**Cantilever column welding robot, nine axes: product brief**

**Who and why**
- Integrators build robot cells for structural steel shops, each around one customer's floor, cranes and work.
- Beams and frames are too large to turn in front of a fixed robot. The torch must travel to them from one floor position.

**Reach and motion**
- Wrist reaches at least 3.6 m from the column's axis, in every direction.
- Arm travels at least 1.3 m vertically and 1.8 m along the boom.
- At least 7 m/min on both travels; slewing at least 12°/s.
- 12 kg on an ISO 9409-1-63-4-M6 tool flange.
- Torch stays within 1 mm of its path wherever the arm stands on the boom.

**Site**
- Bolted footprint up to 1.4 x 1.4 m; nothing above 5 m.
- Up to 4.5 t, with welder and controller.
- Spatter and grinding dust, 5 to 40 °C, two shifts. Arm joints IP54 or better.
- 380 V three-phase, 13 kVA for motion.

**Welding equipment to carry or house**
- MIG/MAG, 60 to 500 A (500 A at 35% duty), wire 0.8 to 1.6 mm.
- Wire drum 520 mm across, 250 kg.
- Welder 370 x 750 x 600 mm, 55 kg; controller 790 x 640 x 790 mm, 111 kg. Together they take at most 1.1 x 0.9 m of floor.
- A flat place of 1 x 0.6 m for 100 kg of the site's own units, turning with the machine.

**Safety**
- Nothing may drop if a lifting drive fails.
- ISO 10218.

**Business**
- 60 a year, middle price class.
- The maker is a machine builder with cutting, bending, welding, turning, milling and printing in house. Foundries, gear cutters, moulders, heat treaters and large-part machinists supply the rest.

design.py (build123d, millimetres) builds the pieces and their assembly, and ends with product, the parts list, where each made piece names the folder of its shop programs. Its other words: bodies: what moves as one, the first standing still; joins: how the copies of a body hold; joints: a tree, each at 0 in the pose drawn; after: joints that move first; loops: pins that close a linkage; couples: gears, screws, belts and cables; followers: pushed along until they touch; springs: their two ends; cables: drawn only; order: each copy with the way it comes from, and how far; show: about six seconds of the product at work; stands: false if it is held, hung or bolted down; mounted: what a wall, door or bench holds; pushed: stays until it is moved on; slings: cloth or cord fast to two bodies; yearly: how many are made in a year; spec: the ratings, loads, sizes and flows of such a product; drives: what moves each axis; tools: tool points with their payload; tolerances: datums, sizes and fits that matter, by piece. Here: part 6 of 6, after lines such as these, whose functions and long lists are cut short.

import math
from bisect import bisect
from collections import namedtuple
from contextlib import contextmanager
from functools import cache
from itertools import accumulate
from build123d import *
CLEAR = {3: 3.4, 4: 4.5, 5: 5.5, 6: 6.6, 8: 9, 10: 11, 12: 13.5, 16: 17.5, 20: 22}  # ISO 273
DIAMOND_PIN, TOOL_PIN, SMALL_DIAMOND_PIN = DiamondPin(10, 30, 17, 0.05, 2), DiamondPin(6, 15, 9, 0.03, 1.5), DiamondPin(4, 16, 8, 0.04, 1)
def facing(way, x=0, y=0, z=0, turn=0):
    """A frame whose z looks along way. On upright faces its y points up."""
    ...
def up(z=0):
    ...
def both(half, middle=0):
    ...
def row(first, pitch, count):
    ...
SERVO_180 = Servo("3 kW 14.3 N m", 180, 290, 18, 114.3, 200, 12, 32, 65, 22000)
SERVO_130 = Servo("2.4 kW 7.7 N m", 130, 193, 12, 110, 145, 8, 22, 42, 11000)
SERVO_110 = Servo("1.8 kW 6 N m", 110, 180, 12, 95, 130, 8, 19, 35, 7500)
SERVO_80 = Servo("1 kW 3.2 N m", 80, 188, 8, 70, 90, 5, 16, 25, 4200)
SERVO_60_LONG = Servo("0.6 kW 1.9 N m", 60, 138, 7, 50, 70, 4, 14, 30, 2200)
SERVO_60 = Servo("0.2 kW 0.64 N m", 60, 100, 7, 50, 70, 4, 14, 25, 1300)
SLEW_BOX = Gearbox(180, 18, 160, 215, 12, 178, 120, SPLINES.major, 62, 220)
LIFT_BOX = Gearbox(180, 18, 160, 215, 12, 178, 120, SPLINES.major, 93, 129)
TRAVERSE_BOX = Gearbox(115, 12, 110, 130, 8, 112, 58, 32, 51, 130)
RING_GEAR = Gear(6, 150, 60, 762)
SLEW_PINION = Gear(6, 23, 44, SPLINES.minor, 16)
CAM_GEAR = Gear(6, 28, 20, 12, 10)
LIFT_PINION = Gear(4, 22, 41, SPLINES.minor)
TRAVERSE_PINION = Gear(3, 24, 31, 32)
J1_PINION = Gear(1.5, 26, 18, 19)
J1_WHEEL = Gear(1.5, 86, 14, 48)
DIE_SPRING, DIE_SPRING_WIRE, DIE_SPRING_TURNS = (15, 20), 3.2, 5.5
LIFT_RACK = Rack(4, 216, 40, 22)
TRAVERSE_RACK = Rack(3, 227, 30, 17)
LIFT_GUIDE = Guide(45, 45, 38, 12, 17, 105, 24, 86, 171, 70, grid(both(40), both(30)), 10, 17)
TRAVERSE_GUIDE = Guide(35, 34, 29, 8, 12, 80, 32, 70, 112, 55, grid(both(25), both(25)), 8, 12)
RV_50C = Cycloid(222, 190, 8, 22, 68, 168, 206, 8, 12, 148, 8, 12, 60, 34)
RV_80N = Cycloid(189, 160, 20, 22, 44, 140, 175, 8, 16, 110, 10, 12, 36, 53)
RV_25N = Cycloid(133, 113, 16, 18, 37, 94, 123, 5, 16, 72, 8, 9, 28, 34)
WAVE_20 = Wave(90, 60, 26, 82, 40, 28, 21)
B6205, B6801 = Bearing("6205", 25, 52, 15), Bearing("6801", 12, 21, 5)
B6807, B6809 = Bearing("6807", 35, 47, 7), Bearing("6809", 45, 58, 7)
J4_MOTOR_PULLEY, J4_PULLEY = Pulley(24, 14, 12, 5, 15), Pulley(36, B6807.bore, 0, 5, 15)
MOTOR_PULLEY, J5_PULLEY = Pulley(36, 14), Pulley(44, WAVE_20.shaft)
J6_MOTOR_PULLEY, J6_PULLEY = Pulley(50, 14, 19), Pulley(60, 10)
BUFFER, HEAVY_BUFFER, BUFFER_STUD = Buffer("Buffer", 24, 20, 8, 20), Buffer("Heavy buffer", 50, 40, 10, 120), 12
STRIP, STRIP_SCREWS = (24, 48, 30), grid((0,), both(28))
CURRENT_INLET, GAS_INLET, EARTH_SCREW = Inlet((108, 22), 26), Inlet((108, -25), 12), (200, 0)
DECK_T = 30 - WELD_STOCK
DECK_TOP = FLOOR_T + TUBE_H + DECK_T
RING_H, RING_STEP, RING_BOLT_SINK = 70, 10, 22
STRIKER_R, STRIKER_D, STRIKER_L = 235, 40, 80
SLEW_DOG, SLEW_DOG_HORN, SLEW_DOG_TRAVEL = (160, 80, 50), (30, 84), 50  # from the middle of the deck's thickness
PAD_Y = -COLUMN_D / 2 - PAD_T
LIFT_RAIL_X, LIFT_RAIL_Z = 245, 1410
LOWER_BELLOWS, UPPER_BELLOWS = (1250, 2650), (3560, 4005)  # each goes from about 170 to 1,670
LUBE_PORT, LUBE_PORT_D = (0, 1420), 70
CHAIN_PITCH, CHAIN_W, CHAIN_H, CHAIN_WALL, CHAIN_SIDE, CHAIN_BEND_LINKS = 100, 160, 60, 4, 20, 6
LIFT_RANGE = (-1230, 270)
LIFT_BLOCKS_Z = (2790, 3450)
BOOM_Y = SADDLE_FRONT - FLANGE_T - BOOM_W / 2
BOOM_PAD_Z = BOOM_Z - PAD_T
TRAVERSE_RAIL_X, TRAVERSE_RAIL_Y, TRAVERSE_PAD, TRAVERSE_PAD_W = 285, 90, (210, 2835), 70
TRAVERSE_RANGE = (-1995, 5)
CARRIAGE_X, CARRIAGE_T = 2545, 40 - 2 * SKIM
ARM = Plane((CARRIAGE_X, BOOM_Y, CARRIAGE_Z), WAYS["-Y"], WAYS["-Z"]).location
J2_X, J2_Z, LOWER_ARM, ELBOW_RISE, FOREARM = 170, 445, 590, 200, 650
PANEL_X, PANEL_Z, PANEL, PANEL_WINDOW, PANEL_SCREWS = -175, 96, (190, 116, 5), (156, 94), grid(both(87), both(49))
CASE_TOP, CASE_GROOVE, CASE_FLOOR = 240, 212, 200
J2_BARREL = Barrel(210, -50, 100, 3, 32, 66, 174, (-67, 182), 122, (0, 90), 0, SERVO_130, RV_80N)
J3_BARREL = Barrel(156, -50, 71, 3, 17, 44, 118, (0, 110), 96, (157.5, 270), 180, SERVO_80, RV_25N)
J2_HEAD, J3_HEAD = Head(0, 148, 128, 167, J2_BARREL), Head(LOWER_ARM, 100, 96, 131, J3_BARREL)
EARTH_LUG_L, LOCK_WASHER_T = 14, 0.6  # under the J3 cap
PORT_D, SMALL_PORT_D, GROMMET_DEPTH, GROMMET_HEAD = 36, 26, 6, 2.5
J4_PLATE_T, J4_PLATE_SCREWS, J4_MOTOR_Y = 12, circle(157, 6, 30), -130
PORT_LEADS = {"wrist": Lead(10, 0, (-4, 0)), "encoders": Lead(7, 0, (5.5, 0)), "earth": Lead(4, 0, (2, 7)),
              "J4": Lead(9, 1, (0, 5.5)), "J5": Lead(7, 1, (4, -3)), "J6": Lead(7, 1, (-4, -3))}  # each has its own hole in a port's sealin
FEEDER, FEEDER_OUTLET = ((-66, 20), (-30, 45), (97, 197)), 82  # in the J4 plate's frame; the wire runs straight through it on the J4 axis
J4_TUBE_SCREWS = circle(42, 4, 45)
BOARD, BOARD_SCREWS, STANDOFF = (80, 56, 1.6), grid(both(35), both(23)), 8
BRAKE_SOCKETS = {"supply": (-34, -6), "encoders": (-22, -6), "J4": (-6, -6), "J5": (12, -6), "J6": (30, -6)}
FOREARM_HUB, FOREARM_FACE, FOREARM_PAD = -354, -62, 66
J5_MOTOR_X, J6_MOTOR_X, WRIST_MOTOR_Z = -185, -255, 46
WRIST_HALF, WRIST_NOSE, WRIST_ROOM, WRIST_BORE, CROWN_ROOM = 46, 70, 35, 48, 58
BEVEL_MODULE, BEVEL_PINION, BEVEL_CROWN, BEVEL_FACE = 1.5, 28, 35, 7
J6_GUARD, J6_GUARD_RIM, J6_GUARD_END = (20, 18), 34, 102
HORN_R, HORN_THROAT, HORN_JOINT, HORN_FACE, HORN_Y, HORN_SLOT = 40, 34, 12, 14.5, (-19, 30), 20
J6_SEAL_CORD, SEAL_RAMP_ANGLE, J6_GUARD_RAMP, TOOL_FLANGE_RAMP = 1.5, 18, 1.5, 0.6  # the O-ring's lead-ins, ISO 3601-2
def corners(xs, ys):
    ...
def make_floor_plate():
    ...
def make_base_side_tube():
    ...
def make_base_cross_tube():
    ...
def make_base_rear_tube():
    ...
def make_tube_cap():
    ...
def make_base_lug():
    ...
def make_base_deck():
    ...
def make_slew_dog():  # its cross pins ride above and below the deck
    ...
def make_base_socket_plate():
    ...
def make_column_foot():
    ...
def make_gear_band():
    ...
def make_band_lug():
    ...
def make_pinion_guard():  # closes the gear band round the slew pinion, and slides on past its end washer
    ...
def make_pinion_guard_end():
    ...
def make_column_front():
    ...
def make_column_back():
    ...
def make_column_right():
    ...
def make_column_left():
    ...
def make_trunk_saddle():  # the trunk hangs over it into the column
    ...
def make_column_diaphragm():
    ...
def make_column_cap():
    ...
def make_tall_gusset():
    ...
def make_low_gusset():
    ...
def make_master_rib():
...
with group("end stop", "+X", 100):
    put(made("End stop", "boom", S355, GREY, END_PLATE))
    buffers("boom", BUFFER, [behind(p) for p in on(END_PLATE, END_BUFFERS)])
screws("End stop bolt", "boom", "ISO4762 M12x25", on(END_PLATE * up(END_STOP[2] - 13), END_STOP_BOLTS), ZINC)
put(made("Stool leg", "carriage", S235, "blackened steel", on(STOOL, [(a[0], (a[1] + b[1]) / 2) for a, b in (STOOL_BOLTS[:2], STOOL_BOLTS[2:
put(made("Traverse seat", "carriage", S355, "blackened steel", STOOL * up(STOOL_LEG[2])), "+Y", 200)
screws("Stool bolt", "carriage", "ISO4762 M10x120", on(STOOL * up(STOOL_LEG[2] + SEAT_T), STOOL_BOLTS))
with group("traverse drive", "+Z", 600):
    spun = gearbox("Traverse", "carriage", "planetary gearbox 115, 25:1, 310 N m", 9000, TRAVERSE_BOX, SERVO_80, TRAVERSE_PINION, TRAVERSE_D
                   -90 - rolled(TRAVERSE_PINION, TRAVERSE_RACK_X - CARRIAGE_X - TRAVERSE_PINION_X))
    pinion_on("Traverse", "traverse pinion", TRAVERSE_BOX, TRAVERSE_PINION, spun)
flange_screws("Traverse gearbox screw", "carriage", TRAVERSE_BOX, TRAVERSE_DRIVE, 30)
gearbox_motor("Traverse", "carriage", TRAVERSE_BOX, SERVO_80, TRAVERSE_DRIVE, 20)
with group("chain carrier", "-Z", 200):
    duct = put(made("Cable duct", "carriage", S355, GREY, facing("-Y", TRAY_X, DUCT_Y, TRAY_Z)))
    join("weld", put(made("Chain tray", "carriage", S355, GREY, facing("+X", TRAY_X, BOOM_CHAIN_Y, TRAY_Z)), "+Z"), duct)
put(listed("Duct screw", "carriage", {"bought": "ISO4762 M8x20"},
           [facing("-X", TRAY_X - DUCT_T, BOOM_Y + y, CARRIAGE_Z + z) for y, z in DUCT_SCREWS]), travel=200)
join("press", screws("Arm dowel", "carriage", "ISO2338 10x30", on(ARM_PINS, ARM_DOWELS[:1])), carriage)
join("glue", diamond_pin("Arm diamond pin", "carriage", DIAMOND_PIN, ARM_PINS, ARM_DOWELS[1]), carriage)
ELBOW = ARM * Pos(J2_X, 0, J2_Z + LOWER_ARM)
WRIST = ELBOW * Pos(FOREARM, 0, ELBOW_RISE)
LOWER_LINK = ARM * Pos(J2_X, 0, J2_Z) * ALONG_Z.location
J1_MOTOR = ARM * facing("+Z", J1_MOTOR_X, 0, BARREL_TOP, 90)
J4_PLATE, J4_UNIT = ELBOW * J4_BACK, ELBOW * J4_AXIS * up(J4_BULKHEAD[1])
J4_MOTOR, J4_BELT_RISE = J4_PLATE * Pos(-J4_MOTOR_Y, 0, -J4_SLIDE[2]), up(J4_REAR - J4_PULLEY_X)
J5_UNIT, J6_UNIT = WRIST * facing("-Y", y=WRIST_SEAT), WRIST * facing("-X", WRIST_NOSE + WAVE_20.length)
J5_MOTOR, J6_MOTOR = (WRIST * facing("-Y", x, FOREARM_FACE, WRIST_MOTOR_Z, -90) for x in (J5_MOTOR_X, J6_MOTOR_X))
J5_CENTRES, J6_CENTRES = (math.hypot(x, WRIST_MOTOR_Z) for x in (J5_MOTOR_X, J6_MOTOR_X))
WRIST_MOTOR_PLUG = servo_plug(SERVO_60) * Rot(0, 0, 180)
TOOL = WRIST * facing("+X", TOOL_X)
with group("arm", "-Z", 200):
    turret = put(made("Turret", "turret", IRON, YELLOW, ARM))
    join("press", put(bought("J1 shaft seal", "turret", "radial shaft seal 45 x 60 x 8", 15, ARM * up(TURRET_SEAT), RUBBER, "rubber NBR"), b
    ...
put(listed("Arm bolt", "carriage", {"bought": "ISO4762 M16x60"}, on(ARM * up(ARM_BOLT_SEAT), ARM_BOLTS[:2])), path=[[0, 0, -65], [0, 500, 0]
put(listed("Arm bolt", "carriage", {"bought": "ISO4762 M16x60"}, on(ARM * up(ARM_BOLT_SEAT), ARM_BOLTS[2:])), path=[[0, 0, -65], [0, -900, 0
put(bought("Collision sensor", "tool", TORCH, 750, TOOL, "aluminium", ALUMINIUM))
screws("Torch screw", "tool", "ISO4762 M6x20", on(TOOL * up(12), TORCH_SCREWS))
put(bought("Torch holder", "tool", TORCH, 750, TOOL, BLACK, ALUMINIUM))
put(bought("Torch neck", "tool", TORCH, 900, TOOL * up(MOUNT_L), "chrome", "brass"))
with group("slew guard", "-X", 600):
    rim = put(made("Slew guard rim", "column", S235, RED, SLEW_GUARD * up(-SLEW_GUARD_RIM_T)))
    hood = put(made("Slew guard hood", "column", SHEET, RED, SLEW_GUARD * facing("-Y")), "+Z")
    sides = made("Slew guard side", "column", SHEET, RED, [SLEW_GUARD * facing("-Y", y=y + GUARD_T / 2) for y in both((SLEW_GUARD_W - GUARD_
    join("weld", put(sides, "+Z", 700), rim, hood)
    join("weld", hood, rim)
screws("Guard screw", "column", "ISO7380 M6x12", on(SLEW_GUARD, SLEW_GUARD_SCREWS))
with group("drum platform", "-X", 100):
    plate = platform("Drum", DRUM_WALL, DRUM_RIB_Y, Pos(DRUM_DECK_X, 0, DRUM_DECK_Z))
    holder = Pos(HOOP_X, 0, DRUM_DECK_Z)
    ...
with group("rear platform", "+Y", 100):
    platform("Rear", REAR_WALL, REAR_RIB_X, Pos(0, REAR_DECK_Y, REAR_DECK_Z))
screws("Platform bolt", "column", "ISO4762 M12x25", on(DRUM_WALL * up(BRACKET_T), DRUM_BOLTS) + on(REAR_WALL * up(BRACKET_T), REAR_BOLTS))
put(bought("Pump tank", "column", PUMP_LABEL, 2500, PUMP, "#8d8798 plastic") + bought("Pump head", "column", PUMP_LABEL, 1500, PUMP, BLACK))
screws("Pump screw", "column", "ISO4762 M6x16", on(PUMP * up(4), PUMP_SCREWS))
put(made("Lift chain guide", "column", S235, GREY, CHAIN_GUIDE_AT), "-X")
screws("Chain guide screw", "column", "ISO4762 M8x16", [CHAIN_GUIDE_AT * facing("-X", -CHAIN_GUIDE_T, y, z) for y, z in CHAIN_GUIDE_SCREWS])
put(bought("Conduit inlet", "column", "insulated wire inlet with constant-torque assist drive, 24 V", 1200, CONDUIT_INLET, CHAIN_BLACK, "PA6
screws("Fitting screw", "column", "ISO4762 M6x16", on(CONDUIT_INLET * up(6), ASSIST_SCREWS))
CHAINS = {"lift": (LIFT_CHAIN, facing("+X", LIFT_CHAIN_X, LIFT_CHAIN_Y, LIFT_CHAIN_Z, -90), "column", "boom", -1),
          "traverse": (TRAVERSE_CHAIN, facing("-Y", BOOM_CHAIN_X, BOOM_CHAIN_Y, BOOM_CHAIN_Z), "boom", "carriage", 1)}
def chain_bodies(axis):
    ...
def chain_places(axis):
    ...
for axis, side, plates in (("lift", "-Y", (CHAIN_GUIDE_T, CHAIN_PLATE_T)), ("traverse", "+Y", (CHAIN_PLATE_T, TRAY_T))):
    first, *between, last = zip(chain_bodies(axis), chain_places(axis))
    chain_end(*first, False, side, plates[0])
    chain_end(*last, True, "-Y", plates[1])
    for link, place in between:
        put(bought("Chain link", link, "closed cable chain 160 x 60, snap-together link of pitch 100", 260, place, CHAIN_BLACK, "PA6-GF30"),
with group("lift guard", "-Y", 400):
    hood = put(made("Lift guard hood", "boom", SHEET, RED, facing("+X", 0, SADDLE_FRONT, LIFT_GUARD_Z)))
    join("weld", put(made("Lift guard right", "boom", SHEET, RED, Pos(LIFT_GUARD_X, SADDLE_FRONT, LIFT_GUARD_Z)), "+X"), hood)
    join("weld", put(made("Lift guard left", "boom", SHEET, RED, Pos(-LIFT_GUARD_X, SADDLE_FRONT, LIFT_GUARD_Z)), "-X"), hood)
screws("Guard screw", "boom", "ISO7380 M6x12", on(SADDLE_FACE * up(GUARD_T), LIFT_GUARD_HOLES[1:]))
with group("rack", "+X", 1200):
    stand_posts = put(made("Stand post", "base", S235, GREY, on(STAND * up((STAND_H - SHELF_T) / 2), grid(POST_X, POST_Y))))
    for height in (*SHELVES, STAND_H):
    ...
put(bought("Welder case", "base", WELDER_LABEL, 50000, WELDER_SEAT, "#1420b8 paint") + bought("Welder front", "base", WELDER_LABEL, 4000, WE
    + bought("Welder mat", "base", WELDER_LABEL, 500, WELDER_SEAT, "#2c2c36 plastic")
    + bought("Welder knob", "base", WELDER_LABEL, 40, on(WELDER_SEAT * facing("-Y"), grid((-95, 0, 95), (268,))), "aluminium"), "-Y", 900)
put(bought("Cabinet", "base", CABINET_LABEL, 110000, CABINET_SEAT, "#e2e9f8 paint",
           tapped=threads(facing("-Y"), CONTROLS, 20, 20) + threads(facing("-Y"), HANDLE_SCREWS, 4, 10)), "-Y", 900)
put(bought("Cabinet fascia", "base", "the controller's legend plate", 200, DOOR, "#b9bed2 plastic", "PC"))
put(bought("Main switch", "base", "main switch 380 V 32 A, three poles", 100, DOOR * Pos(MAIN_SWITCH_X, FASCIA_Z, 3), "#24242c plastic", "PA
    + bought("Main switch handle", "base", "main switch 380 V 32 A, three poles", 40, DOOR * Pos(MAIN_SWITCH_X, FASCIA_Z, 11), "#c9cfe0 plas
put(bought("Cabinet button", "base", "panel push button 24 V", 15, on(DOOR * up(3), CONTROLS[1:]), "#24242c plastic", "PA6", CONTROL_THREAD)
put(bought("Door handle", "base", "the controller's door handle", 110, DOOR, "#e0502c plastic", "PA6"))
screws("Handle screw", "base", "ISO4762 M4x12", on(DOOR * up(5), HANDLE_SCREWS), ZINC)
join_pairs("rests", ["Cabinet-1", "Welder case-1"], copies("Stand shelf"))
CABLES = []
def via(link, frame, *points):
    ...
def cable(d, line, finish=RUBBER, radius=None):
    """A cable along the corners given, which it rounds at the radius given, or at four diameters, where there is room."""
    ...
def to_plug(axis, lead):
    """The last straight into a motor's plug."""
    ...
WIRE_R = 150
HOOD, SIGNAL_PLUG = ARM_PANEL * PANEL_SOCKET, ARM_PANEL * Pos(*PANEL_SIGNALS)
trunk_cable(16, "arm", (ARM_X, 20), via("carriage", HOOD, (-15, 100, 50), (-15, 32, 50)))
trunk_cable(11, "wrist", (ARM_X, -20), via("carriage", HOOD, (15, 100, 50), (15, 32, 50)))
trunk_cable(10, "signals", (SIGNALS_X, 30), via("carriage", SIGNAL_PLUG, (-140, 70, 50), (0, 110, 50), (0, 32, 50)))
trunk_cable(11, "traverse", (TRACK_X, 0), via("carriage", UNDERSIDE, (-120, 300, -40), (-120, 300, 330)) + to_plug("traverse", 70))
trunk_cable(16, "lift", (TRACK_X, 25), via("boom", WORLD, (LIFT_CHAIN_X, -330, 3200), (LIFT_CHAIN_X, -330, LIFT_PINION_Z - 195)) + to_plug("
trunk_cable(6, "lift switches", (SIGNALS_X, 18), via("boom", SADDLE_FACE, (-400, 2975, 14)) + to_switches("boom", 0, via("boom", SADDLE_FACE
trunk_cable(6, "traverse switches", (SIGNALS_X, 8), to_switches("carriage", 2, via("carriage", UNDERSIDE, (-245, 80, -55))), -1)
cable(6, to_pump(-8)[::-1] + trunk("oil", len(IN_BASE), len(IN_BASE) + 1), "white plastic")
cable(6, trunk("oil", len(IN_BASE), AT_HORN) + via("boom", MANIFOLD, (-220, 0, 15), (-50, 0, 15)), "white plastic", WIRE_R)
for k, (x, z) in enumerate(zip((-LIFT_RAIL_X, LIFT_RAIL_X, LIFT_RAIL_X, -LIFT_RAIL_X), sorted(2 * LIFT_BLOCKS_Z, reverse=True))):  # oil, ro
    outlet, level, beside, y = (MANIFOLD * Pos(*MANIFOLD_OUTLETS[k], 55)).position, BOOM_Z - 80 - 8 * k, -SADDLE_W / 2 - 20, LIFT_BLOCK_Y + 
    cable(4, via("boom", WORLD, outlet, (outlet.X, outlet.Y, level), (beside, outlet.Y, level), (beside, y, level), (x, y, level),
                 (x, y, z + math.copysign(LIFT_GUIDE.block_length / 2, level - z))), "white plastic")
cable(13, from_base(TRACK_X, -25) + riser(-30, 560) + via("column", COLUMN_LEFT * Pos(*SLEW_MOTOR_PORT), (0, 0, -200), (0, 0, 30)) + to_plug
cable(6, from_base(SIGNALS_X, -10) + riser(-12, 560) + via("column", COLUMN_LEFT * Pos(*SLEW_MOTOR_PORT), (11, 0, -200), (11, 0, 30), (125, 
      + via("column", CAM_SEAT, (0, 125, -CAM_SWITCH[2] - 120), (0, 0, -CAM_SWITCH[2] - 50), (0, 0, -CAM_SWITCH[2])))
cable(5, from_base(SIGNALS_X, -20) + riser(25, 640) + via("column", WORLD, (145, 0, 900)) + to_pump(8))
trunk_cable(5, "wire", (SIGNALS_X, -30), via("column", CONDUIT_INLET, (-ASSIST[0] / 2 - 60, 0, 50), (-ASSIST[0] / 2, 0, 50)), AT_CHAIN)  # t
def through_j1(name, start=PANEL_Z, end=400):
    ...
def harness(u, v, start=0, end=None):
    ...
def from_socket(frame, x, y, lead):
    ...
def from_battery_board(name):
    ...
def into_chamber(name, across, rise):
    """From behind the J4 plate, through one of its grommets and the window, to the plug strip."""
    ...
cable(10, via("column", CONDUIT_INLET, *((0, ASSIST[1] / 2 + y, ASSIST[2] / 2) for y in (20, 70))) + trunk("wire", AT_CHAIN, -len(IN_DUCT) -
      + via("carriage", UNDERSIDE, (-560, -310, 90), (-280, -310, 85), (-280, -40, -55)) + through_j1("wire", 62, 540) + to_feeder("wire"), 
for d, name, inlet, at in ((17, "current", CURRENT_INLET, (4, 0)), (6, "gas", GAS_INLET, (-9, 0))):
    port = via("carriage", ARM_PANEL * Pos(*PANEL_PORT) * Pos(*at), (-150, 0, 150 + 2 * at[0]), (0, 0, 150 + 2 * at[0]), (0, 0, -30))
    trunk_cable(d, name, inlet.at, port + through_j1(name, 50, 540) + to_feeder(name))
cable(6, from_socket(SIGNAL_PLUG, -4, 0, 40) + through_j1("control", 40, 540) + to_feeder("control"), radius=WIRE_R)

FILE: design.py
# The torch cable, 70 mm2 round the wire and the gas, is 0.8 m long. Its bow in the forearm gives what J5 takes.
cable(16, via("elbow", J4_PLATE, (0, 0, FEEDER_OUTLET), (0, -4, 20)) + via("forearm", WRIST, (FOREARM_HUB + 25, 0, -4), (-200, -30, -90), (-70, 0, 0))
      + via("wrist", WRIST, (HORN_THROAT, 0, 0)) + via("tool", TOOL, (0, 0, 30)), radius=WIRE_R)
cable(13, from_socket(HOOD, -30, 0, 50) + via("carriage", ARM, (0, 125, 24)) + to_plug("J1", 68))
cable(13, from_socket(HOOD, -10, 0, 60) + through_j1("J2", end=450) + via("turret", ARM, (10, -50, 490), (20, -120, 460)) + to_plug("J2", 80))
cable(10, from_socket(HOOD, 10, 0, 50) + through_j1("J3", PANEL_Z + 12) + harness(6, 4, end=-1) + via("elbow", ELBOW, (-130, 60, 30), (-95, -70, 0)) + to_plug("J3", 55))
cable(PORT_LEADS["wrist"].d, from_socket(HOOD, 30, 0, 50) + through_j1("wrist", PANEL_Z + 28) + harness(-6, 4) + into_chamber("wrist", -6, -9))  # power for J4, J5 and J6
cable(7, from_socket(SIGNAL_PLUG, 4, 0, 40) + from_battery_board("controller")[::-1])
cable(PORT_LEADS["encoders"].d, from_battery_board("encoders") + through_j1("encoders", PANEL_Z + 40) + harness(0, -5) + into_chamber("encoders", 6, -9))
cable(PORT_LEADS["earth"].d,
      via("lower arm", LOWER_LINK, (LOWER_ARM - EARTH_LUG_L, 0, J3_HEAD.floor + 4), (LOWER_ARM - 20, 0, J3_HEAD.floor + 4), (LOWER_ARM - 35, 0, 113), (LOWER_ARM - 90, 0, 113)) + harness(7, -5, 6)
      + into_chamber("earth", 0, -3), "green plastic")  # the lower arm's earth
cable(PORT_LEADS["J4"].d, into_chamber("J4", 0, 12)[::-1] + via("elbow", J4_PLATE, (-20, 90, 46), (-J4_MOTOR_Y, 90, 46)) + to_plug("J4", 50))
for axis, side in (("J5", -1), ("J6", 1)):
    cable(PORT_LEADS[axis].d, into_chamber(axis, 9 * side, 5)[::-1] + via("elbow", J4_PLATE, (-25, 25, 72 + 4 * side), (-4.2 * side, 7.5, 58), (-4.2 * side, 7.5, 20))
          + via("forearm", WRIST, (FOREARM_HUB - 4, 4.2 * side, 7.5), (FOREARM_HUB + 35, 12 + 10 * side, -8), *[(J6_MOTOR_X, 4, -3)] * (axis == "J5"))
          + via("forearm", PLUGS[axis][2] * WRIST_MOTOR_PLUG, (38, 0, 19), (20, 0, 19)))
for y, at in zip(row(-20, 10, 5), BRAKE_SOCKETS.values()):  # the strip joins the motors' phases and earths itself, and hands the other cores to the board
    cable(3, via("elbow", PLACES["Plug strip"][0], (-STRIP[0] / 2, y, 25), (-STRIP[0] / 2 - 8, y, 25)) + via("elbow", PLACES["Brake board"][0], (*at, 25 - STANDOFF), (*at, BOARD[2])))

# ================================================================ axes

def hinge(name, carrier, moves, frame, span=None):
    return {"name": name, "type": "hinge", "on": carrier, "moves": moves, "at": list(frame.position), "axis": heading(frame), **({"range": list(span)} if span else {})}


def spindle(name, carrier, frame):
    return hinge(name, carrier, name, frame)


def couple(follows, drive, ratio, a, b, **how):
    return {"follows": follows, "drive": drive, "ratio": ratio, "between": [a, b], **how}


def degrees_a_mm(gear):
    return 360 / (math.pi * gear.module * gear.teeth)


def chain_joints(axis):
    links, bends = chain_bodies(axis), chain_bends(CHAINS[axis][0])
    return [{**hinge(link, before, link, place, (round(-2 - bend), round(32 - bend))), "limp": True}
            for before, link, place, bend in zip(links, links[1:-1], chain_places(axis)[1:], bends)]


def chain_loop(axis):
    return {"between": chain_bodies(axis)[-2:], "at": list(chain_places(axis)[-1].position), "axis": heading(chain_places(axis)[-1])}


def chain_pose(axis, value):
    chain, way = CHAINS[axis][0], CHAINS[axis][-1]
    return {link: round(now - drawn, 3) for link, now, drawn in zip(chain_bodies(axis)[2:-2], chain_bends(chain, way * value)[1:], chain_bends(chain)[1:])}


WORK = [({"slew": -25, "traverse": -700, "J1": 25, "J2": 10, "J3": 10, "J5": 30}, 1.8),
        ({"lift": -250, "J1": 0, "J2": 20, "J3": 45, "J4": 35, "J5": 60, "J6": 120}, 1.2),
        ({"traverse": -200}, 1.8),
        ({"J1": 25, "J2": -5, "J3": 20, "J4": -35, "J6": -120}, 1.2),
        ({"lift": 0, "J1": 0, "J2": 0, "J3": 0, "J4": 0, "J5": 0, "J6": 0}, 1),
        ({"slew": 0, "traverse": 0}, 1)]


def show_moves():
    pose, moves = dict.fromkeys(RATINGS, 0), []
    for target, seconds in WORK:
        count = max(1, *(math.ceil(abs(target.get(axis, pose[axis]) - pose[axis]) / (CHAIN_PITCH / 2)) for axis in CHAINS))
        for k in range(1, count + 1):
            move = {axis: round(pose[axis] + (value - pose[axis]) * k / count, 2) for axis, value in target.items()}
            for axis in CHAINS.keys() & target:
                move.update(chain_pose(axis, move[axis]))
            moves.append({"move": move, "seconds": round(seconds / count, 3), "steady": True})
        pose.update(target)
    return moves


# rated and peak at the joint in N m or N, speed in degrees or mm a second; slew and lift are limited to the peaks that their gearboxes carry
RATINGS = {"slew": (4000, 7170, 15), "lift": (16000, 25000, 133), "traverse": (2000, 5500, 133), "J1": (490, 1225, 203), "J2": (745, 1960, 203),
           "J3": (245, 612, 214), "J4": (99, 280, 392), "J5": (52, 107, 276), "J6": (33, 73, 480)}

if __name__ == "__main__":
    assembly = Compound(children=[
        *placed("Floor plate", make_floor_plate()),  # Floor plate
        *placed("Base side tube", make_base_side_tube()),  # Base side tube
        *placed("Base cross tube", make_base_cross_tube()),  # Base cross tube
        *placed("Base rear tube", make_base_rear_tube()),  # Base rear tube
        *placed("Tube cap", make_tube_cap()),  # Tube cap
        *placed("Base lug", make_base_lug()),  # Base lug
        *placed("Base deck", make_base_deck()),  # Base deck
        *placed("Base socket plate", make_base_socket_plate()),  # Base socket plate
        *placed("Socket plate screw", make_screw("ISO7380 M6x12")),  # Socket plate screw
        *placed("Socket", make_socket()),  # Socket
        *placed("Socket screw", make_screw("ISO4762 M4x8")),  # Socket screw
        *placed("Current inlet", make_inlet(CURRENT_INLET)),  # Current inlet
        *placed("Gas inlet", make_inlet(GAS_INLET)),  # Gas inlet
        *placed("Earth washer", make_ring(WASHER_8)),  # Earth washer
        *placed("Earth screw", make_screw("ISO4762 M8x10")),  # Earth screw
        *placed("Slew dog", make_slew_dog()),  # Slew dog
        *placed("Heavy buffer", make_buffer(HEAVY_BUFFER)),  # Heavy buffer
        *placed("Dog pin", make_dowel("ISO2338 16x80")),  # Dog pin
        *placed("Slew ring outer", make_slew_ring_outer()),  # Slew ring outer
        *placed("Slew ring inner", make_slew_ring_inner()),  # Slew ring inner
        *placed("Ring outer bolt", make_screw("ISO4762 M16x70")),  # Ring outer bolt
        *placed("Column foot", make_column_foot()),  # Column foot
        *placed("Column front", make_column_front()),  # Column front
        *placed("Column right", make_column_right()),  # Column right
        *placed("Column left", make_column_left()),  # Column left
        *placed("Column diaphragm", make_column_diaphragm()),  # Column diaphragm
        *placed("Trunk saddle", make_trunk_saddle()),  # Trunk saddle
        *placed("Column back", make_column_back()),  # Column back
        *placed("Column cap", make_column_cap()),  # Column cap
        *placed("Master rib", make_master_rib()),  # Master rib
        *placed("Master rail pad", make_master_rail_pad()),  # Master rail pad
        *placed("Second rib", make_second_rib()),  # Second rib
        *placed("Second rail pad", make_second_rail_pad()),  # Second rail pad
        *placed("Middle rib", make_middle_rib()),  # Middle rib
        *placed("Lift rack pad", make_lift_rack_pad()),  # Lift rack pad
        *placed("Tall gusset", make_tall_gusset()),  # Tall gusset
        *placed("Low gusset", make_low_gusset()),  # Low gusset
        *placed("Bellows frame", make_bellows_frame()),  # Bellows frame
        *placed("Lift stop", make_lift_stop()),  # Lift stop
        *placed("Slew striker", make_dowel(f"ISO8734 {STRIKER_D}x{STRIKER_L}")),  # Slew striker
        *placed("Ring inner bolt", make_screw("ISO4762 M16x50")),  # Ring inner bolt
        *placed("Eye bolt", make_eye_bolt()),  # Eye bolt
        *placed("Gear band", make_gear_band()),  # Gear band
        *placed("Band lug", make_band_lug()),  # Band lug
        *placed("Band screw", make_screw("ISO4762 M5x40")),  # Band screw
        *placed("Grommet", make_grommet(PORT_D)),  # Grommet
        *placed("Trunk clamp", make_trunk_clamp()),  # Trunk clamp
        *placed("Fitting screw", make_screw("ISO4762 M6x16")),  # Fitting screw
        *placed("Pump grommet", make_grommet(LUBE_PORT_D)),  # Pump grommet
        *placed("Slew gearbox", make_gearbox_case(SLEW_BOX, SERVO_130)),  # Slew gearbox
        *placed("Slew gearbox sun", make_gearbox_sun(SLEW_BOX, SERVO_130)),  # Slew gearbox sun
        *placed("Slew gearbox shaft", make_gearbox_shaft(SLEW_BOX, SLEW_PINION)),  # Slew gearbox shaft
        *placed("Slew seat", make_slew_seat()),  # Slew seat
        *placed("Slew gearbox screw", make_screw("ISO4762 M12x35")),  # Slew gearbox screw
        *placed("Slew pinion", make_slew_pinion()),  # Slew pinion
        *placed("Scissor pin", make_dowel("ISO2338 10x30")),  # Scissor pin
        *placed("Scissor gear", make_scissor_gear()),  # Scissor gear
        *placed("Scissor spring", make_die_spring()),  # Scissor spring
        *placed("Slew end washer", make_slew_end_washer()),  # Slew end washer
        *placed("Pinion screw", make_screw("ISO10642 M10x30")),  # Pinion screw
        *placed("Slew seat bolt", make_screw("ISO4762 M16x50")),  # Slew seat bolt
        *placed("Servo 2.4 kW stator", make_servo_case(SERVO_130)),  # Servo 2.4 kW stator
        *placed("Servo 2.4 kW rotor", make_servo_rotor(SERVO_130)),  # Servo 2.4 kW rotor
        *placed("Slew motor screw", make_screw("ISO4762 M8x30")),  # Slew motor screw
        *placed("Cam switch", make_cam_switch()),  # Cam switch
        *placed("Cam switch shaft", make_cam_switch_shaft()),  # Cam switch shaft
        *placed("Cam switch gear", make_cam_switch_gear()),  # Cam switch gear
        *placed("Set screw 6", make_screw("ISO4026 M4x6")),  # Set screw 6
        *placed("Pinion guard", make_pinion_guard()),  # Pinion guard
        *placed("Pinion guard end", make_pinion_guard_end()),  # Pinion guard end
        *placed("Guard screw", make_screw("ISO7380 M6x12")),  # Guard screw
        *placed("Lift rail", make_rail(LIFT_GUIDE)),  # Lift rail
        *placed("Lift rail screw", make_screw("ISO4762 M12x35")),  # Lift rail screw
        *placed("Lift block", make_guide_block(LIFT_GUIDE)),  # Lift block
        *placed("Lift rack", make_rack(LIFT_RACK)),  # Lift rack
        *placed("Lift rack screw", make_screw("ISO4762 M8x55")),  # Lift rack screw
        *placed("Rack dowel", make_dowel("ISO2338 8x40")),  # Rack dowel
        *placed("Switch dog", make_switch_dog()),  # Switch dog
        *placed("Stop screw", make_screw("ISO4762 M10x50")),  # Stop screw
        *placed("Lower bellows", make_bellows(LOWER_BELLOWS)),  # Lower bellows
        *placed("Upper bellows", make_bellows(UPPER_BELLOWS)),  # Upper bellows
        *placed("Saddle", make_saddle()),  # Saddle
        *placed("Bellows bar", make_bellows_bar()),  # Bellows bar
        *placed("Saddle spacer", make_saddle_spacer()),  # Saddle spacer
        *placed("Saddle screw", make_screw("ISO4762 M10x65")),  # Saddle screw
        *placed("Limit switch", make_ring(SWITCH)),  # Limit switch
        *placed("Saddle cover", make_saddle_cover()),  # Saddle cover
        *placed("Saddle cover screw", make_screw("ISO7380 M6x12")),  # Saddle cover screw
        *placed("Saddle strip", make_saddle_strip()),  # Saddle strip
        *placed("Arrester case", make_arrester_case()),  # Arrester case
        *placed("Arrester shaft", make_gearbox_shaft(LIFT_BOX, LIFT_PINION)),  # Arrester shaft
        *placed("Lift pinion", make_lift_pinion()),  # Lift pinion
        *placed("Lift end washer", make_lift_end_washer()),  # Lift end washer
        *placed("Lift gearbox screw", make_screw("ISO4762 M12x40")),  # Lift gearbox screw
        *placed("Lift gearbox", make_gearbox_case(LIFT_BOX, SERVO_180)),  # Lift gearbox
        *placed("Lift gearbox sun", make_gearbox_sun(LIFT_BOX, SERVO_180)),  # Lift gearbox sun
        *placed("Lift gearbox shaft", make_gearbox_shaft(LIFT_BOX, LIFT_PINION)),  # Lift gearbox shaft
        *placed("Servo 3 kW stator", make_servo_case(SERVO_180)),  # Servo 3 kW stator
        *placed("Servo 3 kW rotor", make_servo_rotor(SERVO_180)),  # Servo 3 kW rotor
        *placed("Lift motor screw", make_screw("ISO4762 M12x35")),  # Lift motor screw
        *placed("Boom bottom", make_boom_bottom()),  # Boom bottom
        *placed("Boom back", make_boom_back()),  # Boom back
        *placed("Boom top", make_boom_top()),  # Boom top
        *placed("Eye pad", make_eye_pad()),  # Eye pad
        *placed("Boom diaphragm", make_boom_diaphragm()),  # Boom diaphragm
        *placed("Boom front", make_boom_front()),  # Boom front
        *placed("Boom tip", make_boom_tip()),  # Boom tip
        *placed("Boom flange", make_boom_flange()),  # Boom flange
        *placed("Boom rib", make_boom_rib()),  # Boom rib
        *placed("Traverse rail pad", make_traverse_rail_pad()),  # Traverse rail pad
        *placed("Traverse rack pad", make_traverse_rack_pad()),  # Traverse rack pad
        *placed("Traverse root pad", make_traverse_root_pad()),  # Traverse root pad
        *placed("Chain shelf", make_chain_shelf()),  # Chain shelf
        *placed("Chain horn", make_chain_horn()),  # Chain horn
        *placed("Boom bolt", make_screw("ISO4762 M20x60")),  # Boom bolt
        *placed("Boom dowel", make_dowel("ISO2338 16x50")),  # Boom dowel
        *placed("Port membrane", make_port_membrane()),  # Port membrane
        *placed("Traverse rail", make_rail(TRAVERSE_GUIDE)),  # Traverse rail
        *placed("Traverse rail screw", make_screw("ISO4762 M8x30")),  # Traverse rail screw
        *placed("Traverse block", make_guide_block(TRAVERSE_GUIDE)),  # Traverse block
        *placed("Traverse rack", make_rack(TRAVERSE_RACK)),  # Traverse rack
        *placed("Traverse rack screw", make_screw("ISO4762 M8x45")),  # Traverse rack screw
        *placed("Traverse stop", make_traverse_stop()),  # Traverse stop
        *placed("Buffer", make_buffer(BUFFER)),  # Buffer
        *placed("Oil manifold", make_oil_manifold()),  # Oil manifold
        *placed("Manifold screw", make_screw("ISO4762 M6x40")),  # Manifold screw
        *placed("Rail skirt", make_rail_skirt()),  # Rail skirt
        *placed("Skirt screw", make_screw("ISO7380 M6x12")),  # Skirt screw
        *placed("Carriage", make_carriage()),  # Carriage
        *placed("Block pin", make_dowel("ISO2338 8x40")),  # Block pin
        *placed("Carriage screw", make_screw("ISO4762 M8x35")),  # Carriage screw
        *placed("End stop", make_end_stop()),  # End stop
        *placed("End stop bolt", make_screw("ISO4762 M12x25")),  # End stop bolt
        *placed("Stool leg", make_stool_leg()),  # Stool leg
        *placed("Traverse seat", make_traverse_seat()),  # Traverse seat
        *placed("Stool bolt", make_screw("ISO4762 M10x120")),  # Stool bolt
        *placed("Traverse gearbox", make_gearbox_case(TRAVERSE_BOX, SERVO_80)),  # Traverse gearbox
        *placed("Traverse gearbox sun", make_gearbox_sun(TRAVERSE_BOX, SERVO_80)),  # Traverse gearbox sun
        *placed("Traverse gearbox shaft", make_gearbox_shaft(TRAVERSE_BOX, TRAVERSE_PINION)),  # Traverse gearbox shaft
        *placed("Traverse pinion", make_traverse_pinion()),  # Traverse pinion
        *placed("Traverse end washer", make_traverse_end_washer()),  # Traverse end washer
        *placed("Traverse gearbox screw", make_screw("ISO4762 M8x30")),  # Traverse gearbox screw
        *placed("Servo 1 kW stator", make_servo_case(SERVO_80)),  # Servo 1 kW stator

        *placed("Servo 1 kW rotor", make_servo_rotor(SERVO_80)),  # Servo 1 kW rotor
        *placed("Traverse motor screw", make_screw("ISO4762 M5x20")),  # Traverse motor screw
        *placed("Cable duct", make_cable_duct()),  # Cable duct
        *placed("Chain tray", make_chain_tray()),  # Chain tray
        *placed("Duct screw", make_screw("ISO4762 M8x20")),  # Duct screw
        *placed("Arm dowel", make_dowel("ISO2338 10x30")),  # Arm dowel
        *placed("Arm diamond pin", make_diamond_pin(DIAMOND_PIN)),  # Arm diamond pin
        *placed("Turret", make_turret()),  # Turret
        *placed("J1 shaft seal", make_ring(SHAFT_SEAL)),  # J1 shaft seal
        *placed("J1 reducer case", make_cycloid_case(RV_50C)),  # J1 reducer case
        *placed("J1 reducer output", make_cycloid_output(RV_50C)),  # J1 reducer output
        *placed("J1 O-ring", make_o_ring(o_ring_bore(RV_50C))),  # J1 O-ring
        *placed("J1 output screw", make_screw("ISO4762 M8x70")),  # J1 output screw
        *placed("J1 gear case", make_j1_gear_case()),  # J1 gear case
        *placed("J1 cable tube", make_j1_cable_tube()),  # J1 cable tube
        *placed("J1 centre gear", make_j1_centre_gear()),  # J1 centre gear
        *placed("Bearing 6809 outer", make_bearing_ring(B6809, inner=False)),  # Bearing 6809 outer
        *placed("Bearing 6809 inner", make_bearing_ring(B6809, inner=True)),  # Bearing 6809 inner
        *placed("J1 bearing spacer", make_j1_bearing_spacer()),  # J1 bearing spacer
        *placed("J1 case screw", make_screw("ISO4762 M8x70")),  # J1 case screw
        *placed("Servo 1.8 kW stator", make_servo_case(SERVO_110)),  # Servo 1.8 kW stator
        *placed("Servo 1.8 kW rotor", make_servo_rotor(SERVO_110)),  # Servo 1.8 kW rotor
        *placed("J1 pinion", make_j1_pinion()),  # J1 pinion
        *placed("J1 motor screw", make_screw("ISO4762 M8x25")),  # J1 motor screw
        *placed("Arm base", make_arm_base()),  # Arm base
        *placed("Gear case screw", make_screw("ISO4762 M8x35")),  # Gear case screw
        *placed("Stop washer", make_ring(WASHER_16)),  # Stop washer
        *placed("Stop bolt", make_screw("ISO4762 M16x25")),  # Stop bolt
        *placed("Grease plug", make_screw("ISO4026 M10x10")),  # Grease plug
        *placed("J1 stop dog", make_j1_stop_dog()),  # J1 stop dog
        *placed("Dog screw", make_screw("ISO4762 M8x55")),  # Dog screw
        *placed("Arm panel", make_arm_panel()),  # Arm panel
        *placed("Board spacer", make_ring(SPACER_BOLT)),  # Board spacer
        *placed("Battery board", make_battery_board()),  # Battery board
        *placed("Board screw", make_screw("ISO7380 M3x6")),  # Board screw
        *placed("Signal socket", make_signal_socket()),  # Signal socket
        *placed("Signal socket screw", make_screw("ISO4762 M3x8")),  # Signal socket screw
        *placed("Panel screw", make_screw("ISO7380 M5x12")),  # Panel screw
        *placed("Plug hood", make_plug_hood()),  # Plug hood
        *placed("J2 reducer case", make_cycloid_case(RV_80N)),  # J2 reducer case
        *placed("J2 reducer output", make_cycloid_output(RV_80N)),  # J2 reducer output
        *placed("J2 O-ring", make_o_ring(o_ring_bore(RV_80N))),  # J2 O-ring
        *placed("J2 case screw", make_screw("ISO4762 M8x40")),  # J2 case screw
        *placed("J2 input gear", make_cycloid_input(J2_BARREL)),  # J2 input gear
        *placed("Input gear screw", make_screw("ISO4762 M5x20")),  # Input gear screw
        *placed("J2 motor screw", make_screw("ISO4762 M8x25")),  # J2 motor screw
        *placed("J2 motor collar", make_j2_motor_collar()),  # J2 motor collar
        *placed("Collar screw", make_screw("ISO7380 M5x20")),  # Collar screw
        *placed("Lower arm", make_lower_arm()),  # Lower arm
        *placed("J2 output screw", make_screw("ISO4762 M10x35")),  # J2 output screw
        *placed("J2 cap", make_j2_cap()),  # J2 cap
        *placed("Cap screw", make_screw("ISO7380 M5x12")),  # Cap screw
        *placed("Elbow", make_elbow()),  # Elbow
        *placed("J3 reducer case", make_cycloid_case(RV_25N)),  # J3 reducer case
        *placed("J3 reducer output", make_cycloid_output(RV_25N)),  # J3 reducer output
        *placed("J3 O-ring", make_o_ring(o_ring_bore(RV_25N))),  # J3 O-ring
        *placed("J3 case screw", make_screw("ISO4762 M5x30")),  # J3 case screw
        *placed("J3 input gear", make_cycloid_input(J3_BARREL)),  # J3 input gear
        *placed("J3 motor screw", make_screw("ISO4762 M5x16")),  # J3 motor screw
        *placed("J3 motor collar", make_j3_motor_collar()),  # J3 motor collar
        *placed("Earth lock washer", make_ring(corners((5.3, 10), (0, LOCK_WASHER_T)))),  # Earth lock washer
        *placed("Earth lug", make_earth_lug()),  # Earth lug
        *placed("Arm earth screw", make_screw("ISO4762 M5x8")),  # Arm earth screw
        *placed("J3 output screw", make_screw("ISO4762 M8x30")),  # J3 output screw
        *placed("J3 cap", make_j3_cap()),  # J3 cap
        *placed("Forearm", make_forearm()),  # Forearm
        *placed("J4 reducer case", make_ring(WAVE_32_SPLINE, WAVE_32_FIXED, 5, 0, 14)),  # J4 reducer case
        *placed("J4 reducer output", make_ring(WAVE_32_FLANGE, WAVE_32_SCREWS, CLEAR[5], 34, 50)),  # J4 reducer output
        *placed("J4 wave generator", make_ring(WAVE_32_GENERATOR, J4_TUBE_SCREWS, 3, -20, -11)),  # J4 wave generator
        *placed("J4 output screw", make_screw("ISO4762 M5x25")),  # J4 output screw
        *placed("J4 input tube", make_j4_input_tube()),  # J4 input tube
        *placed("Input tube screw", make_screw("ISO4762 M3x12")),  # Input tube screw
        *placed("J4 guard tube", make_j4_guard_tube()),  # J4 guard tube
        *placed("J4 case screw", make_screw("ISO4762 M5x25")),  # J4 case screw
        *placed("Small dowel", make_dowel("ISO2338 4x16")),  # Small dowel
        *placed("Small diamond pin", make_diamond_pin(SMALL_DIAMOND_PIN)),  # Small diamond pin
        *placed("J4 motor plate", make_j4_motor_plate()),  # J4 motor plate
        *placed("Bearing 6807 outer", make_bearing_ring(B6807, inner=False)),  # Bearing 6807 outer
        *placed("Bearing 6807 inner", make_bearing_ring(B6807, inner=True)),  # Bearing 6807 inner
        *placed("Small grommet", make_sealing_grommet(0)),  # Small grommet
        *placed("Motor lead grommet", make_sealing_grommet(1)),  # Motor lead grommet
        *placed("Feeder bracket", make_feeder_bracket()),  # Feeder bracket
        *placed("Feeder screw", make_screw("ISO4762 M8x30")),  # Feeder screw
        *placed("J4 plate screw", make_screw("ISO4762 M5x25")),  # J4 plate screw
        *placed("J4 motor slide", make_j4_motor_slide()),  # J4 motor slide
        *placed("Servo 0.6 kW stator", make_servo_case(SERVO_60_LONG)),  # Servo 0.6 kW stator
        *placed("Servo 0.6 kW rotor", make_servo_rotor(SERVO_60_LONG)),  # Servo 0.6 kW rotor
        *placed("Wrist motor screw", make_screw("ISO4762 M4x12")),  # Wrist motor screw
        *placed("J4 motor pulley", make_pulley(J4_MOTOR_PULLEY)),  # J4 motor pulley
        *placed("Motor plate screw", make_screw("ISO4762 M4x12")),  # Motor plate screw
        *placed("Pulley key", make_loose_key()),  # Pulley key
        *placed("J4 pulley", make_pulley(J4_PULLEY)),  # J4 pulley
        *placed("J4 belt", make_belt(J4_PULLEY, J4_MOTOR_PULLEY, -J4_MOTOR_Y)),  # J4 belt
        *placed("J4 belt cover", make_j4_belt_cover()),  # J4 belt cover
        *placed("J4 cover screw", make_screw("ISO4762 M4x16")),  # J4 cover screw
        *placed("Edge bush", make_ring(EDGE_BUSH)),  # Edge bush
        *placed("Wire feeder", make_wire_feeder()),  # Wire feeder
        *placed("Chamber cover", make_chamber_cover()),  # Chamber cover
        *placed("Brake board", make_brake_board()),  # Brake board
        *placed("Plug strip", make_plug_strip()),  # Plug strip
        *placed("Strip screw", make_screw("ISO4762 M3x10")),  # Strip screw
        *placed("Chamber screw", make_screw("ISO7380 M4x20")),  # Chamber screw
        *placed("Wrist", make_wrist()),  # Wrist
        *placed("Bearing 6801 outer", make_bearing_ring(B6801, inner=False)),  # Bearing 6801 outer
        *placed("Bearing 6801 inner", make_bearing_ring(B6801, inner=True)),  # Bearing 6801 inner
        *placed("J5 reducer case", make_ring(WAVE_20_CASE, WAVE_20_SCREWS, CLEAR[3], 18, 26)),  # J5 reducer case
        *placed("J5 reducer output", make_wave_20_output(J5_OUTPUT, J5_DOWELS)),  # J5 reducer output
        *placed("J5 wave generator", make_wave_20_generator()),  # J5 wave generator
        *placed("Wrist reducer screw", make_screw("ISO4762 M3x16")),  # Wrist reducer screw
        *placed("J5 output screw", make_screw("ISO4762 M4x16")),  # J5 output screw
        *placed("Bevel pinion", make_bevel_pinion()),  # Bevel pinion
        *placed("Cable horn", make_cable_horn()),  # Cable horn
        *placed("Horn screw", make_screw("ISO4026 M5x20")),  # Horn screw
        *placed("J6 guard tube", make_j6_guard_tube()),  # J6 guard tube
        *placed("Bearing 6205 outer", make_bearing_ring(B6205, inner=False)),  # Bearing 6205 outer
        *placed("Bearing 6205 inner", make_bearing_ring(B6205, inner=True)),  # Bearing 6205 inner
        *placed("Wrist trunnion", make_wrist_trunnion()),  # Wrist trunnion
        *placed("Trunnion screw", make_screw("ISO4762 M5x30")),  # Trunnion screw
        *placed("J6 reducer case", make_ring(WAVE_20_CASE, WAVE_20_SCREWS, CLEAR[3], 18, 26)),  # J6 reducer case
        *placed("J6 reducer output", make_wave_20_output(J6_OUTPUT, J6_DOWELS)),  # J6 reducer output
        *placed("J6 wave generator", make_wave_20_generator()),  # J6 wave generator
        *placed("Bevel crown", make_bevel_crown()),  # Bevel crown
        *placed("Wrist motor plate", make_wrist_motor_plate()),  # Wrist motor plate
        *placed("Servo 0.2 kW stator", make_servo_case(SERVO_60)),  # Servo 0.2 kW stator
        *placed("Servo 0.2 kW rotor", make_servo_rotor(SERVO_60)),  # Servo 0.2 kW rotor
        *placed("Motor pulley", make_pulley(MOTOR_PULLEY)),  # Motor pulley
        *placed("J5 pulley", make_pulley(J5_PULLEY)),  # J5 pulley
        *placed("Set screw 5", make_screw("ISO4026 M4x5")),  # Set screw 5
        *placed("J6 motor pulley", make_pulley(J6_MOTOR_PULLEY)),  # J6 motor pulley
        *placed("J6 pulley", make_pulley(J6_PULLEY)),  # J6 pulley
        *placed("Set screw 16", make_screw("ISO4026 M4x16")),  # Set screw 16
        *placed("Motor plug", make_motor_plug()),  # Motor plug
        *placed("J5 belt", make_belt(J5_PULLEY, MOTOR_PULLEY, J5_CENTRES)),  # J5 belt
        *placed("J6 belt", make_belt(J6_PULLEY, J6_MOTOR_PULLEY, J6_CENTRES)),  # J6 belt
        *placed("Wrist belt cover", make_wrist_belt_cover()),  # Wrist belt cover
        *placed("Belt cover screw", make_screw("ISO4762 M4x30")),  # Belt cover screw
        *placed("J6 O-ring", make_o_ring(J6_GUARD[0], J6_SEAL_CORD)),  # J6 O-ring
        *placed("Tool flange", make_tool_flange()),  # Tool flange
        *placed("Tool flange screw", make_screw("ISO4762 M4x16")),  # Tool flange screw
        *placed("Tool pin", make_diamond_pin(TOOL_PIN)),  # Tool pin
        *placed("Arm bolt", make_screw("ISO4762 M16x60")),  # Arm bolt
        *placed("Collision sensor", make_collision_sensor()),  # Collision sensor
        *placed("Torch screw", make_screw("ISO4762 M6x20")),  # Torch screw
        *placed("Torch holder", make_torch_holder()),  # Torch holder
        *placed("Torch neck", make_torch_neck()),  # Torch neck
        *placed("Slew guard rim", make_slew_guard_rim()),  # Slew guard rim
        *placed("Slew guard hood", make_slew_guard_hood()),  # Slew guard hood
        *placed("Slew guard side", make_slew_guard_side()),  # Slew guard side
        *placed("Drum bracket", make_drum_bracket()),  # Drum bracket
        *placed("Drum rib", make_drum_rib()),  # Drum rib
        *placed("Drum deck", make_drum_deck()),  # Drum deck
        *placed("Drum hoop", make_drum_hoop()),  # Drum hoop
        *placed("Hoop post", make_hoop_post()),  # Hoop post
        *placed("Rear bracket", make_rear_bracket()),  # Rear bracket
        *placed("Rear rib", make_rear_rib()),  # Rear rib
        *placed("Rear deck", make_rear_deck()),  # Rear deck
        *placed("Platform bolt", make_screw("ISO4762 M12x25")),  # Platform bolt
        *placed("Pump tank", make_pump_tank()),  # Pump tank
        *placed("Pump head", make_pump_head()),  # Pump head
        *placed("Pump screw", make_screw("ISO4762 M6x16")),  # Pump screw
        *placed("Lift chain guide", make_lift_chain_guide()),  # Lift chain guide
        *placed("Chain guide screw", make_screw("ISO4762 M8x16")),  # Chain guide screw
        *placed("Conduit inlet", make_conduit_inlet()),  # Conduit inlet
        *placed("Chain fixed end", make_chain_link(tongue=False)),  # Chain fixed end
        *placed("Chain screw", make_screw("ISO7380 M6x16")),  # Chain screw
        *placed("Chain moving end", make_chain_link(fork=False)),  # Chain moving end
        *placed("Chain link", make_chain_link()),  # Chain link
        *placed("Lift guard hood", make_lift_guard_hood()),  # Lift guard hood
        *placed("Lift guard right", make_lift_guard_right()),  # Lift guard right
        *placed("Lift guard left", make_lift_guard_left()),  # Lift guard left
        *placed("Stand post", make_stand_post()),  # Stand post
        *placed("Stand long rail", make_stand_long_rail()),  # Stand long rail
        *placed("Stand short rail", make_stand_short_rail()),  # Stand short rail
        *placed("Stand shelf", make_stand_shelf()),  # Stand shelf
        *placed("Post cap", make_post_cap()),  # Post cap
        *placed("Welder case", make_welder_case()),  # Welder case
        *placed("Welder front", make_welder_front()),  # Welder front
        *placed("Welder mat", make_welder_mat()),  # Welder mat
        *placed("Welder knob", make_ring(KNOB)),  # Welder knob
        *placed("Cabinet", make_cabinet()),  # Cabinet
        *placed("Cabinet fascia", make_cabinet_fascia()),  # Cabinet fascia
        *placed("Main switch", make_main_switch()),  # Main switch
        *placed("Main switch handle", make_main_switch_handle()),  # Main switch handle
        *placed("Cabinet button", make_ring(BUTTON)),  # Cabinet button
        *placed("Door handle", make_door_handle()),  # Door handle
        *placed("Handle screw", make_screw("ISO4762 M4x12")),  # Handle screw
    ])

product = {
    "name": "Slewing cantilever column welding robot, nine axes",
    "yearly": 60,
    "pieces": PIECES,
    "bodies": BODIES,
    "joins": JOINS,

    "joints": [
        hinge("slew", "base", "column", up(DECK_TOP + (RING_H + RING_STEP) / 2), both(180)),
        {"name": "lift", "type": "slide", "on": "column", "moves": "boom", "at": [LIFT_RAIL_X, PAD_Y - LIFT_GUIDE.height / 2, LIFT_BLOCKS_Z[0]], "axis": [0, 0, 1],
         "range": LIFT_RANGE, "after": {"slew": -30}},  # the boom swings off the rack before it comes right down
        {"name": "traverse", "type": "slide", "on": "boom", "moves": "carriage", "at": [CARRIAGE_X, BOOM_Y - TRAVERSE_RAIL_Y, BOOM_PAD_Z - TRAVERSE_GUIDE.height / 2], "axis": [1, 0, 0],
         "range": TRAVERSE_RANGE},
        hinge("J1", "carriage", "turret", ARM * up(CASE_TOP + 10), both(165)),
        hinge("J2", "turret", "lower arm", ARM * J2_AXIS * up(J2_BARREL.seat + 10), (-80, 145)),
        hinge("J3", "lower arm", "elbow", behind(ELBOW * J3_AXIS * up(J3_BARREL.seat + 10)), (-75, 145)),
        hinge("J4", "elbow", "forearm", J4_UNIT * up(37), both(190)),
        hinge("J5", "forearm", "wrist", J5_UNIT * up(8), both(130)),
        hinge("J6", "wrist", "tool", behind(J6_UNIT * up(8)), both(220)),
        spindle("slew pinion", "column", SLEW_DRIVE),
        spindle("slew rotor", "column", SLEW_DRIVE * gearbox_input(SLEW_BOX)),
        spindle("cam switch", "column", CAM_SEAT),
        {"name": "slew dog", "type": "slide", "on": "base", "moves": "slew dog", "at": [0, -STRIKER_R, DECK_TOP - DECK_T / 2], "axis": [1, 0, 0], "range": both(SLEW_DOG_TRAVEL)},
        spindle("lift pinion", "boom", LIFT_DRIVE),
        spindle("lift rotor", "boom", LIFT_DRIVE * gearbox_input(LIFT_BOX)),
        spindle("arrester pinion", "boom", ARRESTER),
        spindle("traverse pinion", "carriage", TRAVERSE_DRIVE),
        spindle("traverse rotor", "carriage", TRAVERSE_DRIVE * gearbox_input(TRAVERSE_BOX)),
        spindle("J1 input", "carriage", ARM * up(CASE_TOP)),
        spindle("J1 rotor", "carriage", J1_MOTOR),
        spindle("J2 rotor", "turret", ARM * J2_AXIS),
        spindle("J3 rotor", "elbow", ELBOW * J3_AXIS),
        spindle("J4 input", "elbow", J4_UNIT),
        spindle("J4 rotor", "elbow", behind(J4_MOTOR)),
        spindle("J5 input", "forearm", J5_UNIT * up(WAVE_20.length)),
        spindle("J5 rotor", "forearm", J5_MOTOR),
        spindle("J6 input", "wrist", behind(J6_UNIT * up(WAVE_20.length))),
        spindle("J6 shaft", "wrist", WRIST * facing("-Y", y=-WRIST_ROOM - B6801.width / 2)),
        spindle("J6 rotor", "forearm", J6_MOTOR),
        *(joint for axis in CHAINS for joint in chain_joints(axis)),
    ],
    "loops": [chain_loop(axis) for axis in CHAINS],
    "springs": [{"copy": copy, "from": ["slew pinion", list(place.position)], "to": ["slew pinion", list((place * up(DIE_SPRING[1])).position)]}
                for copy, place in zip(copies("Scissor spring"), PLACES["Scissor spring"])],  # each from its window in the scissor gear to its pin in the pinion
    "followers": [{"joint": "slew dog", "between": ["Slew dog-1", "Slew striker-1"], "pushed": True}],
    "couples": [
        couple("slew pinion", "slew", -RING_GEAR.teeth / SLEW_PINION.teeth, "Slew pinion-1", "Slew ring outer-1"),
        couple("slew rotor", "slew pinion", 100, "Slew gearbox sun-1", "Slew gearbox shaft-1", unit=True),
        couple("cam switch", "slew pinion", -SLEW_PINION.teeth / CAM_GEAR.teeth, "Cam switch gear-1", "Slew pinion-1"),
        couple("arrester pinion", "lift", degrees_a_mm(LIFT_PINION), "Lift pinion-1", "Lift rack-1"),
        couple("lift pinion", "lift", degrees_a_mm(LIFT_PINION), "Lift pinion-2", "Lift rack-1"),
        couple("lift rotor", "lift pinion", 60, "Lift gearbox sun-1", "Lift gearbox shaft-1", unit=True),
        couple("traverse pinion", "traverse", degrees_a_mm(TRAVERSE_PINION), "Traverse pinion-1", "Traverse rack-1"),
        couple("traverse rotor", "traverse pinion", 25, "Traverse gearbox sun-1", "Traverse gearbox shaft-1", unit=True),
        couple("J1 input", "J1", 32.54, "J1 centre gear-1", "J1 reducer output-1", unit=True),
        couple("J1 rotor", "J1 input", -J1_WHEEL.teeth / J1_PINION.teeth, "J1 pinion-1", "J1 centre gear-1"),
        couple("J2 rotor", "J2", 121, "J2 input gear-1", "J2 reducer output-1", unit=True),
        couple("J3 rotor", "J3", 126, "J3 input gear-1", "J3 reducer output-1", unit=True),
        couple("J4 input", "J4", -50, "J4 wave generator-1", "J4 reducer output-1", unit=True),
        couple("J4 rotor", "J4 input", J4_PULLEY.teeth / J4_MOTOR_PULLEY.teeth, "J4 motor pulley-1", "J4 pulley-1", belt="J4 belt-1"),
        couple("J5 input", "J5", 100, "J5 wave generator-1", "J5 reducer output-1", unit=True),
        couple("J5 rotor", "J5 input", J5_PULLEY.teeth / MOTOR_PULLEY.teeth, "Motor pulley-1", "J5 pulley-1", belt="J5 belt-1"),
        couple("J6 input", "J6", 50, "J6 wave generator-1", "J6 reducer output-1", unit=True),
        couple("J6 shaft", "J6 input", -BEVEL_CROWN / BEVEL_PINION, "Bevel pinion-1", "Bevel crown-1"),
        couple("J6 rotor", "J6 shaft", J6_PULLEY.teeth / J6_MOTOR_PULLEY.teeth, "J6 motor pulley-1", "J6 pulley-1", belt="J6 belt-1"),
    ],
    "drives": [{"joint": axis, "by": DRIVERS[axis], "rated": rated, "peak": peak, "speed": speed, "brake": True, **({"with": "J5"} if axis == "J6" else {})}
               for axis, (rated, peak, speed) in RATINGS.items()],
    "tools": [{"on": "Tool flange-1", "at": list(TOOL.position), "payload_kg": 12}],
    "slings": [["Lower bellows-1", "column", "boom"], ["Upper bellows-1", "column", "boom"]],  # they fold and unfold in pleats, and never hold the lift
    # Supply, from the controller and the welder through the base's three sockets and two inlets. The floor cables that lead there are left out
    #   380 V three-phase, 20 A (13 kVA) feeds nine servo drivers on a 310 V link, behind a breaker, a transformer and two contactors that the stop buttons open.
    #   24 V, 10 A feeds the brakes (4.6 A in all, through the safety board), the switches, the oil pump and the wire's assist drive; 5 V, 2 A feeds the encoders.
    #   The welder gives 500 A at 39 V (350 A without a pause) by a 95 mm2 cable, and 24 V, 4 A for the feeder and gas valve. Its return goes straight to the work.
    #   Earth: the base by its earth screw; every link that carries a motor by that motor's earth core; the lower arm by its own wire from the plug strip.
    # Track socket: three 40 A modules for the phases of slew, lift and traverse, and a screened 20-pole module for their brakes and encoders.
    # Arm socket, in the base and on the arm: two 40 A modules for J1 and J2, and two six-pole 16 A modules for J3 to J6.
    # Signal socket: four 12-pole modules for the arm's brakes and encoder bus, feeder, assist drive, switches and pump. The arm's share goes on to its M23 socket.
    # Slew (driver 7, 33 A peak, 1.5 mm2), lift (8, 42 A, 2.5 mm2) and traverse (9, 15 A, 0.75 mm2): one hybrid cable each. Rated currents are a third of the peaks.
    # J1 (driver 1, 24 A), J2 (2, 33 A) and J3 (3, 15 A): the arm's cable of 12 x 1.5 mm2 and its signal cable, then one hybrid lead each from the arm's panel.
    # J4 (driver 4, 11 A), J5 and J6 (5 and 6, 5 A): the wrist's cable of 12 x 0.5 mm2 to the plug strip in the elbow; their brakes and encoders by way of the brake board.
    # The battery board's backup core goes to the elbow with the encoder bus, and to the arm's panel for J1, J2 and J3.
    # The collision switch: two cores of the torch cable, by way of the feeder.
    # Four limit switches, and the slew's two cams that open at +-181 degrees and stay open beyond: inputs of the safety board, by the 6 mm leads.
    # The pump oils the four lift blocks. Racks, slewing ring, slew dog and traverse blocks are greased by hand; J1, J2, J3 and the bevel gears through their plugs.
    # The boom's dowel holes are reamed at assembly, through both pieces, once it is bolted and levelled. Each rack is dowelled to its pads in the same way.
    "tolerances": {"together": [["Saddle", "Boom flange"]]},
    "cables": CABLES,
    "order": STEPS[0],
    "show": show_moves(),
    "stands": False,
    "mounted": ["Floor plate-1", *copies("Stand post")],  # the floor plate is anchored; the rack only stands on the floor
    "spec": {"grams": 3400000, "volts": 380, "watts": 13000, "mates": [["Tool flange-1", "PCD 63"]]},
}
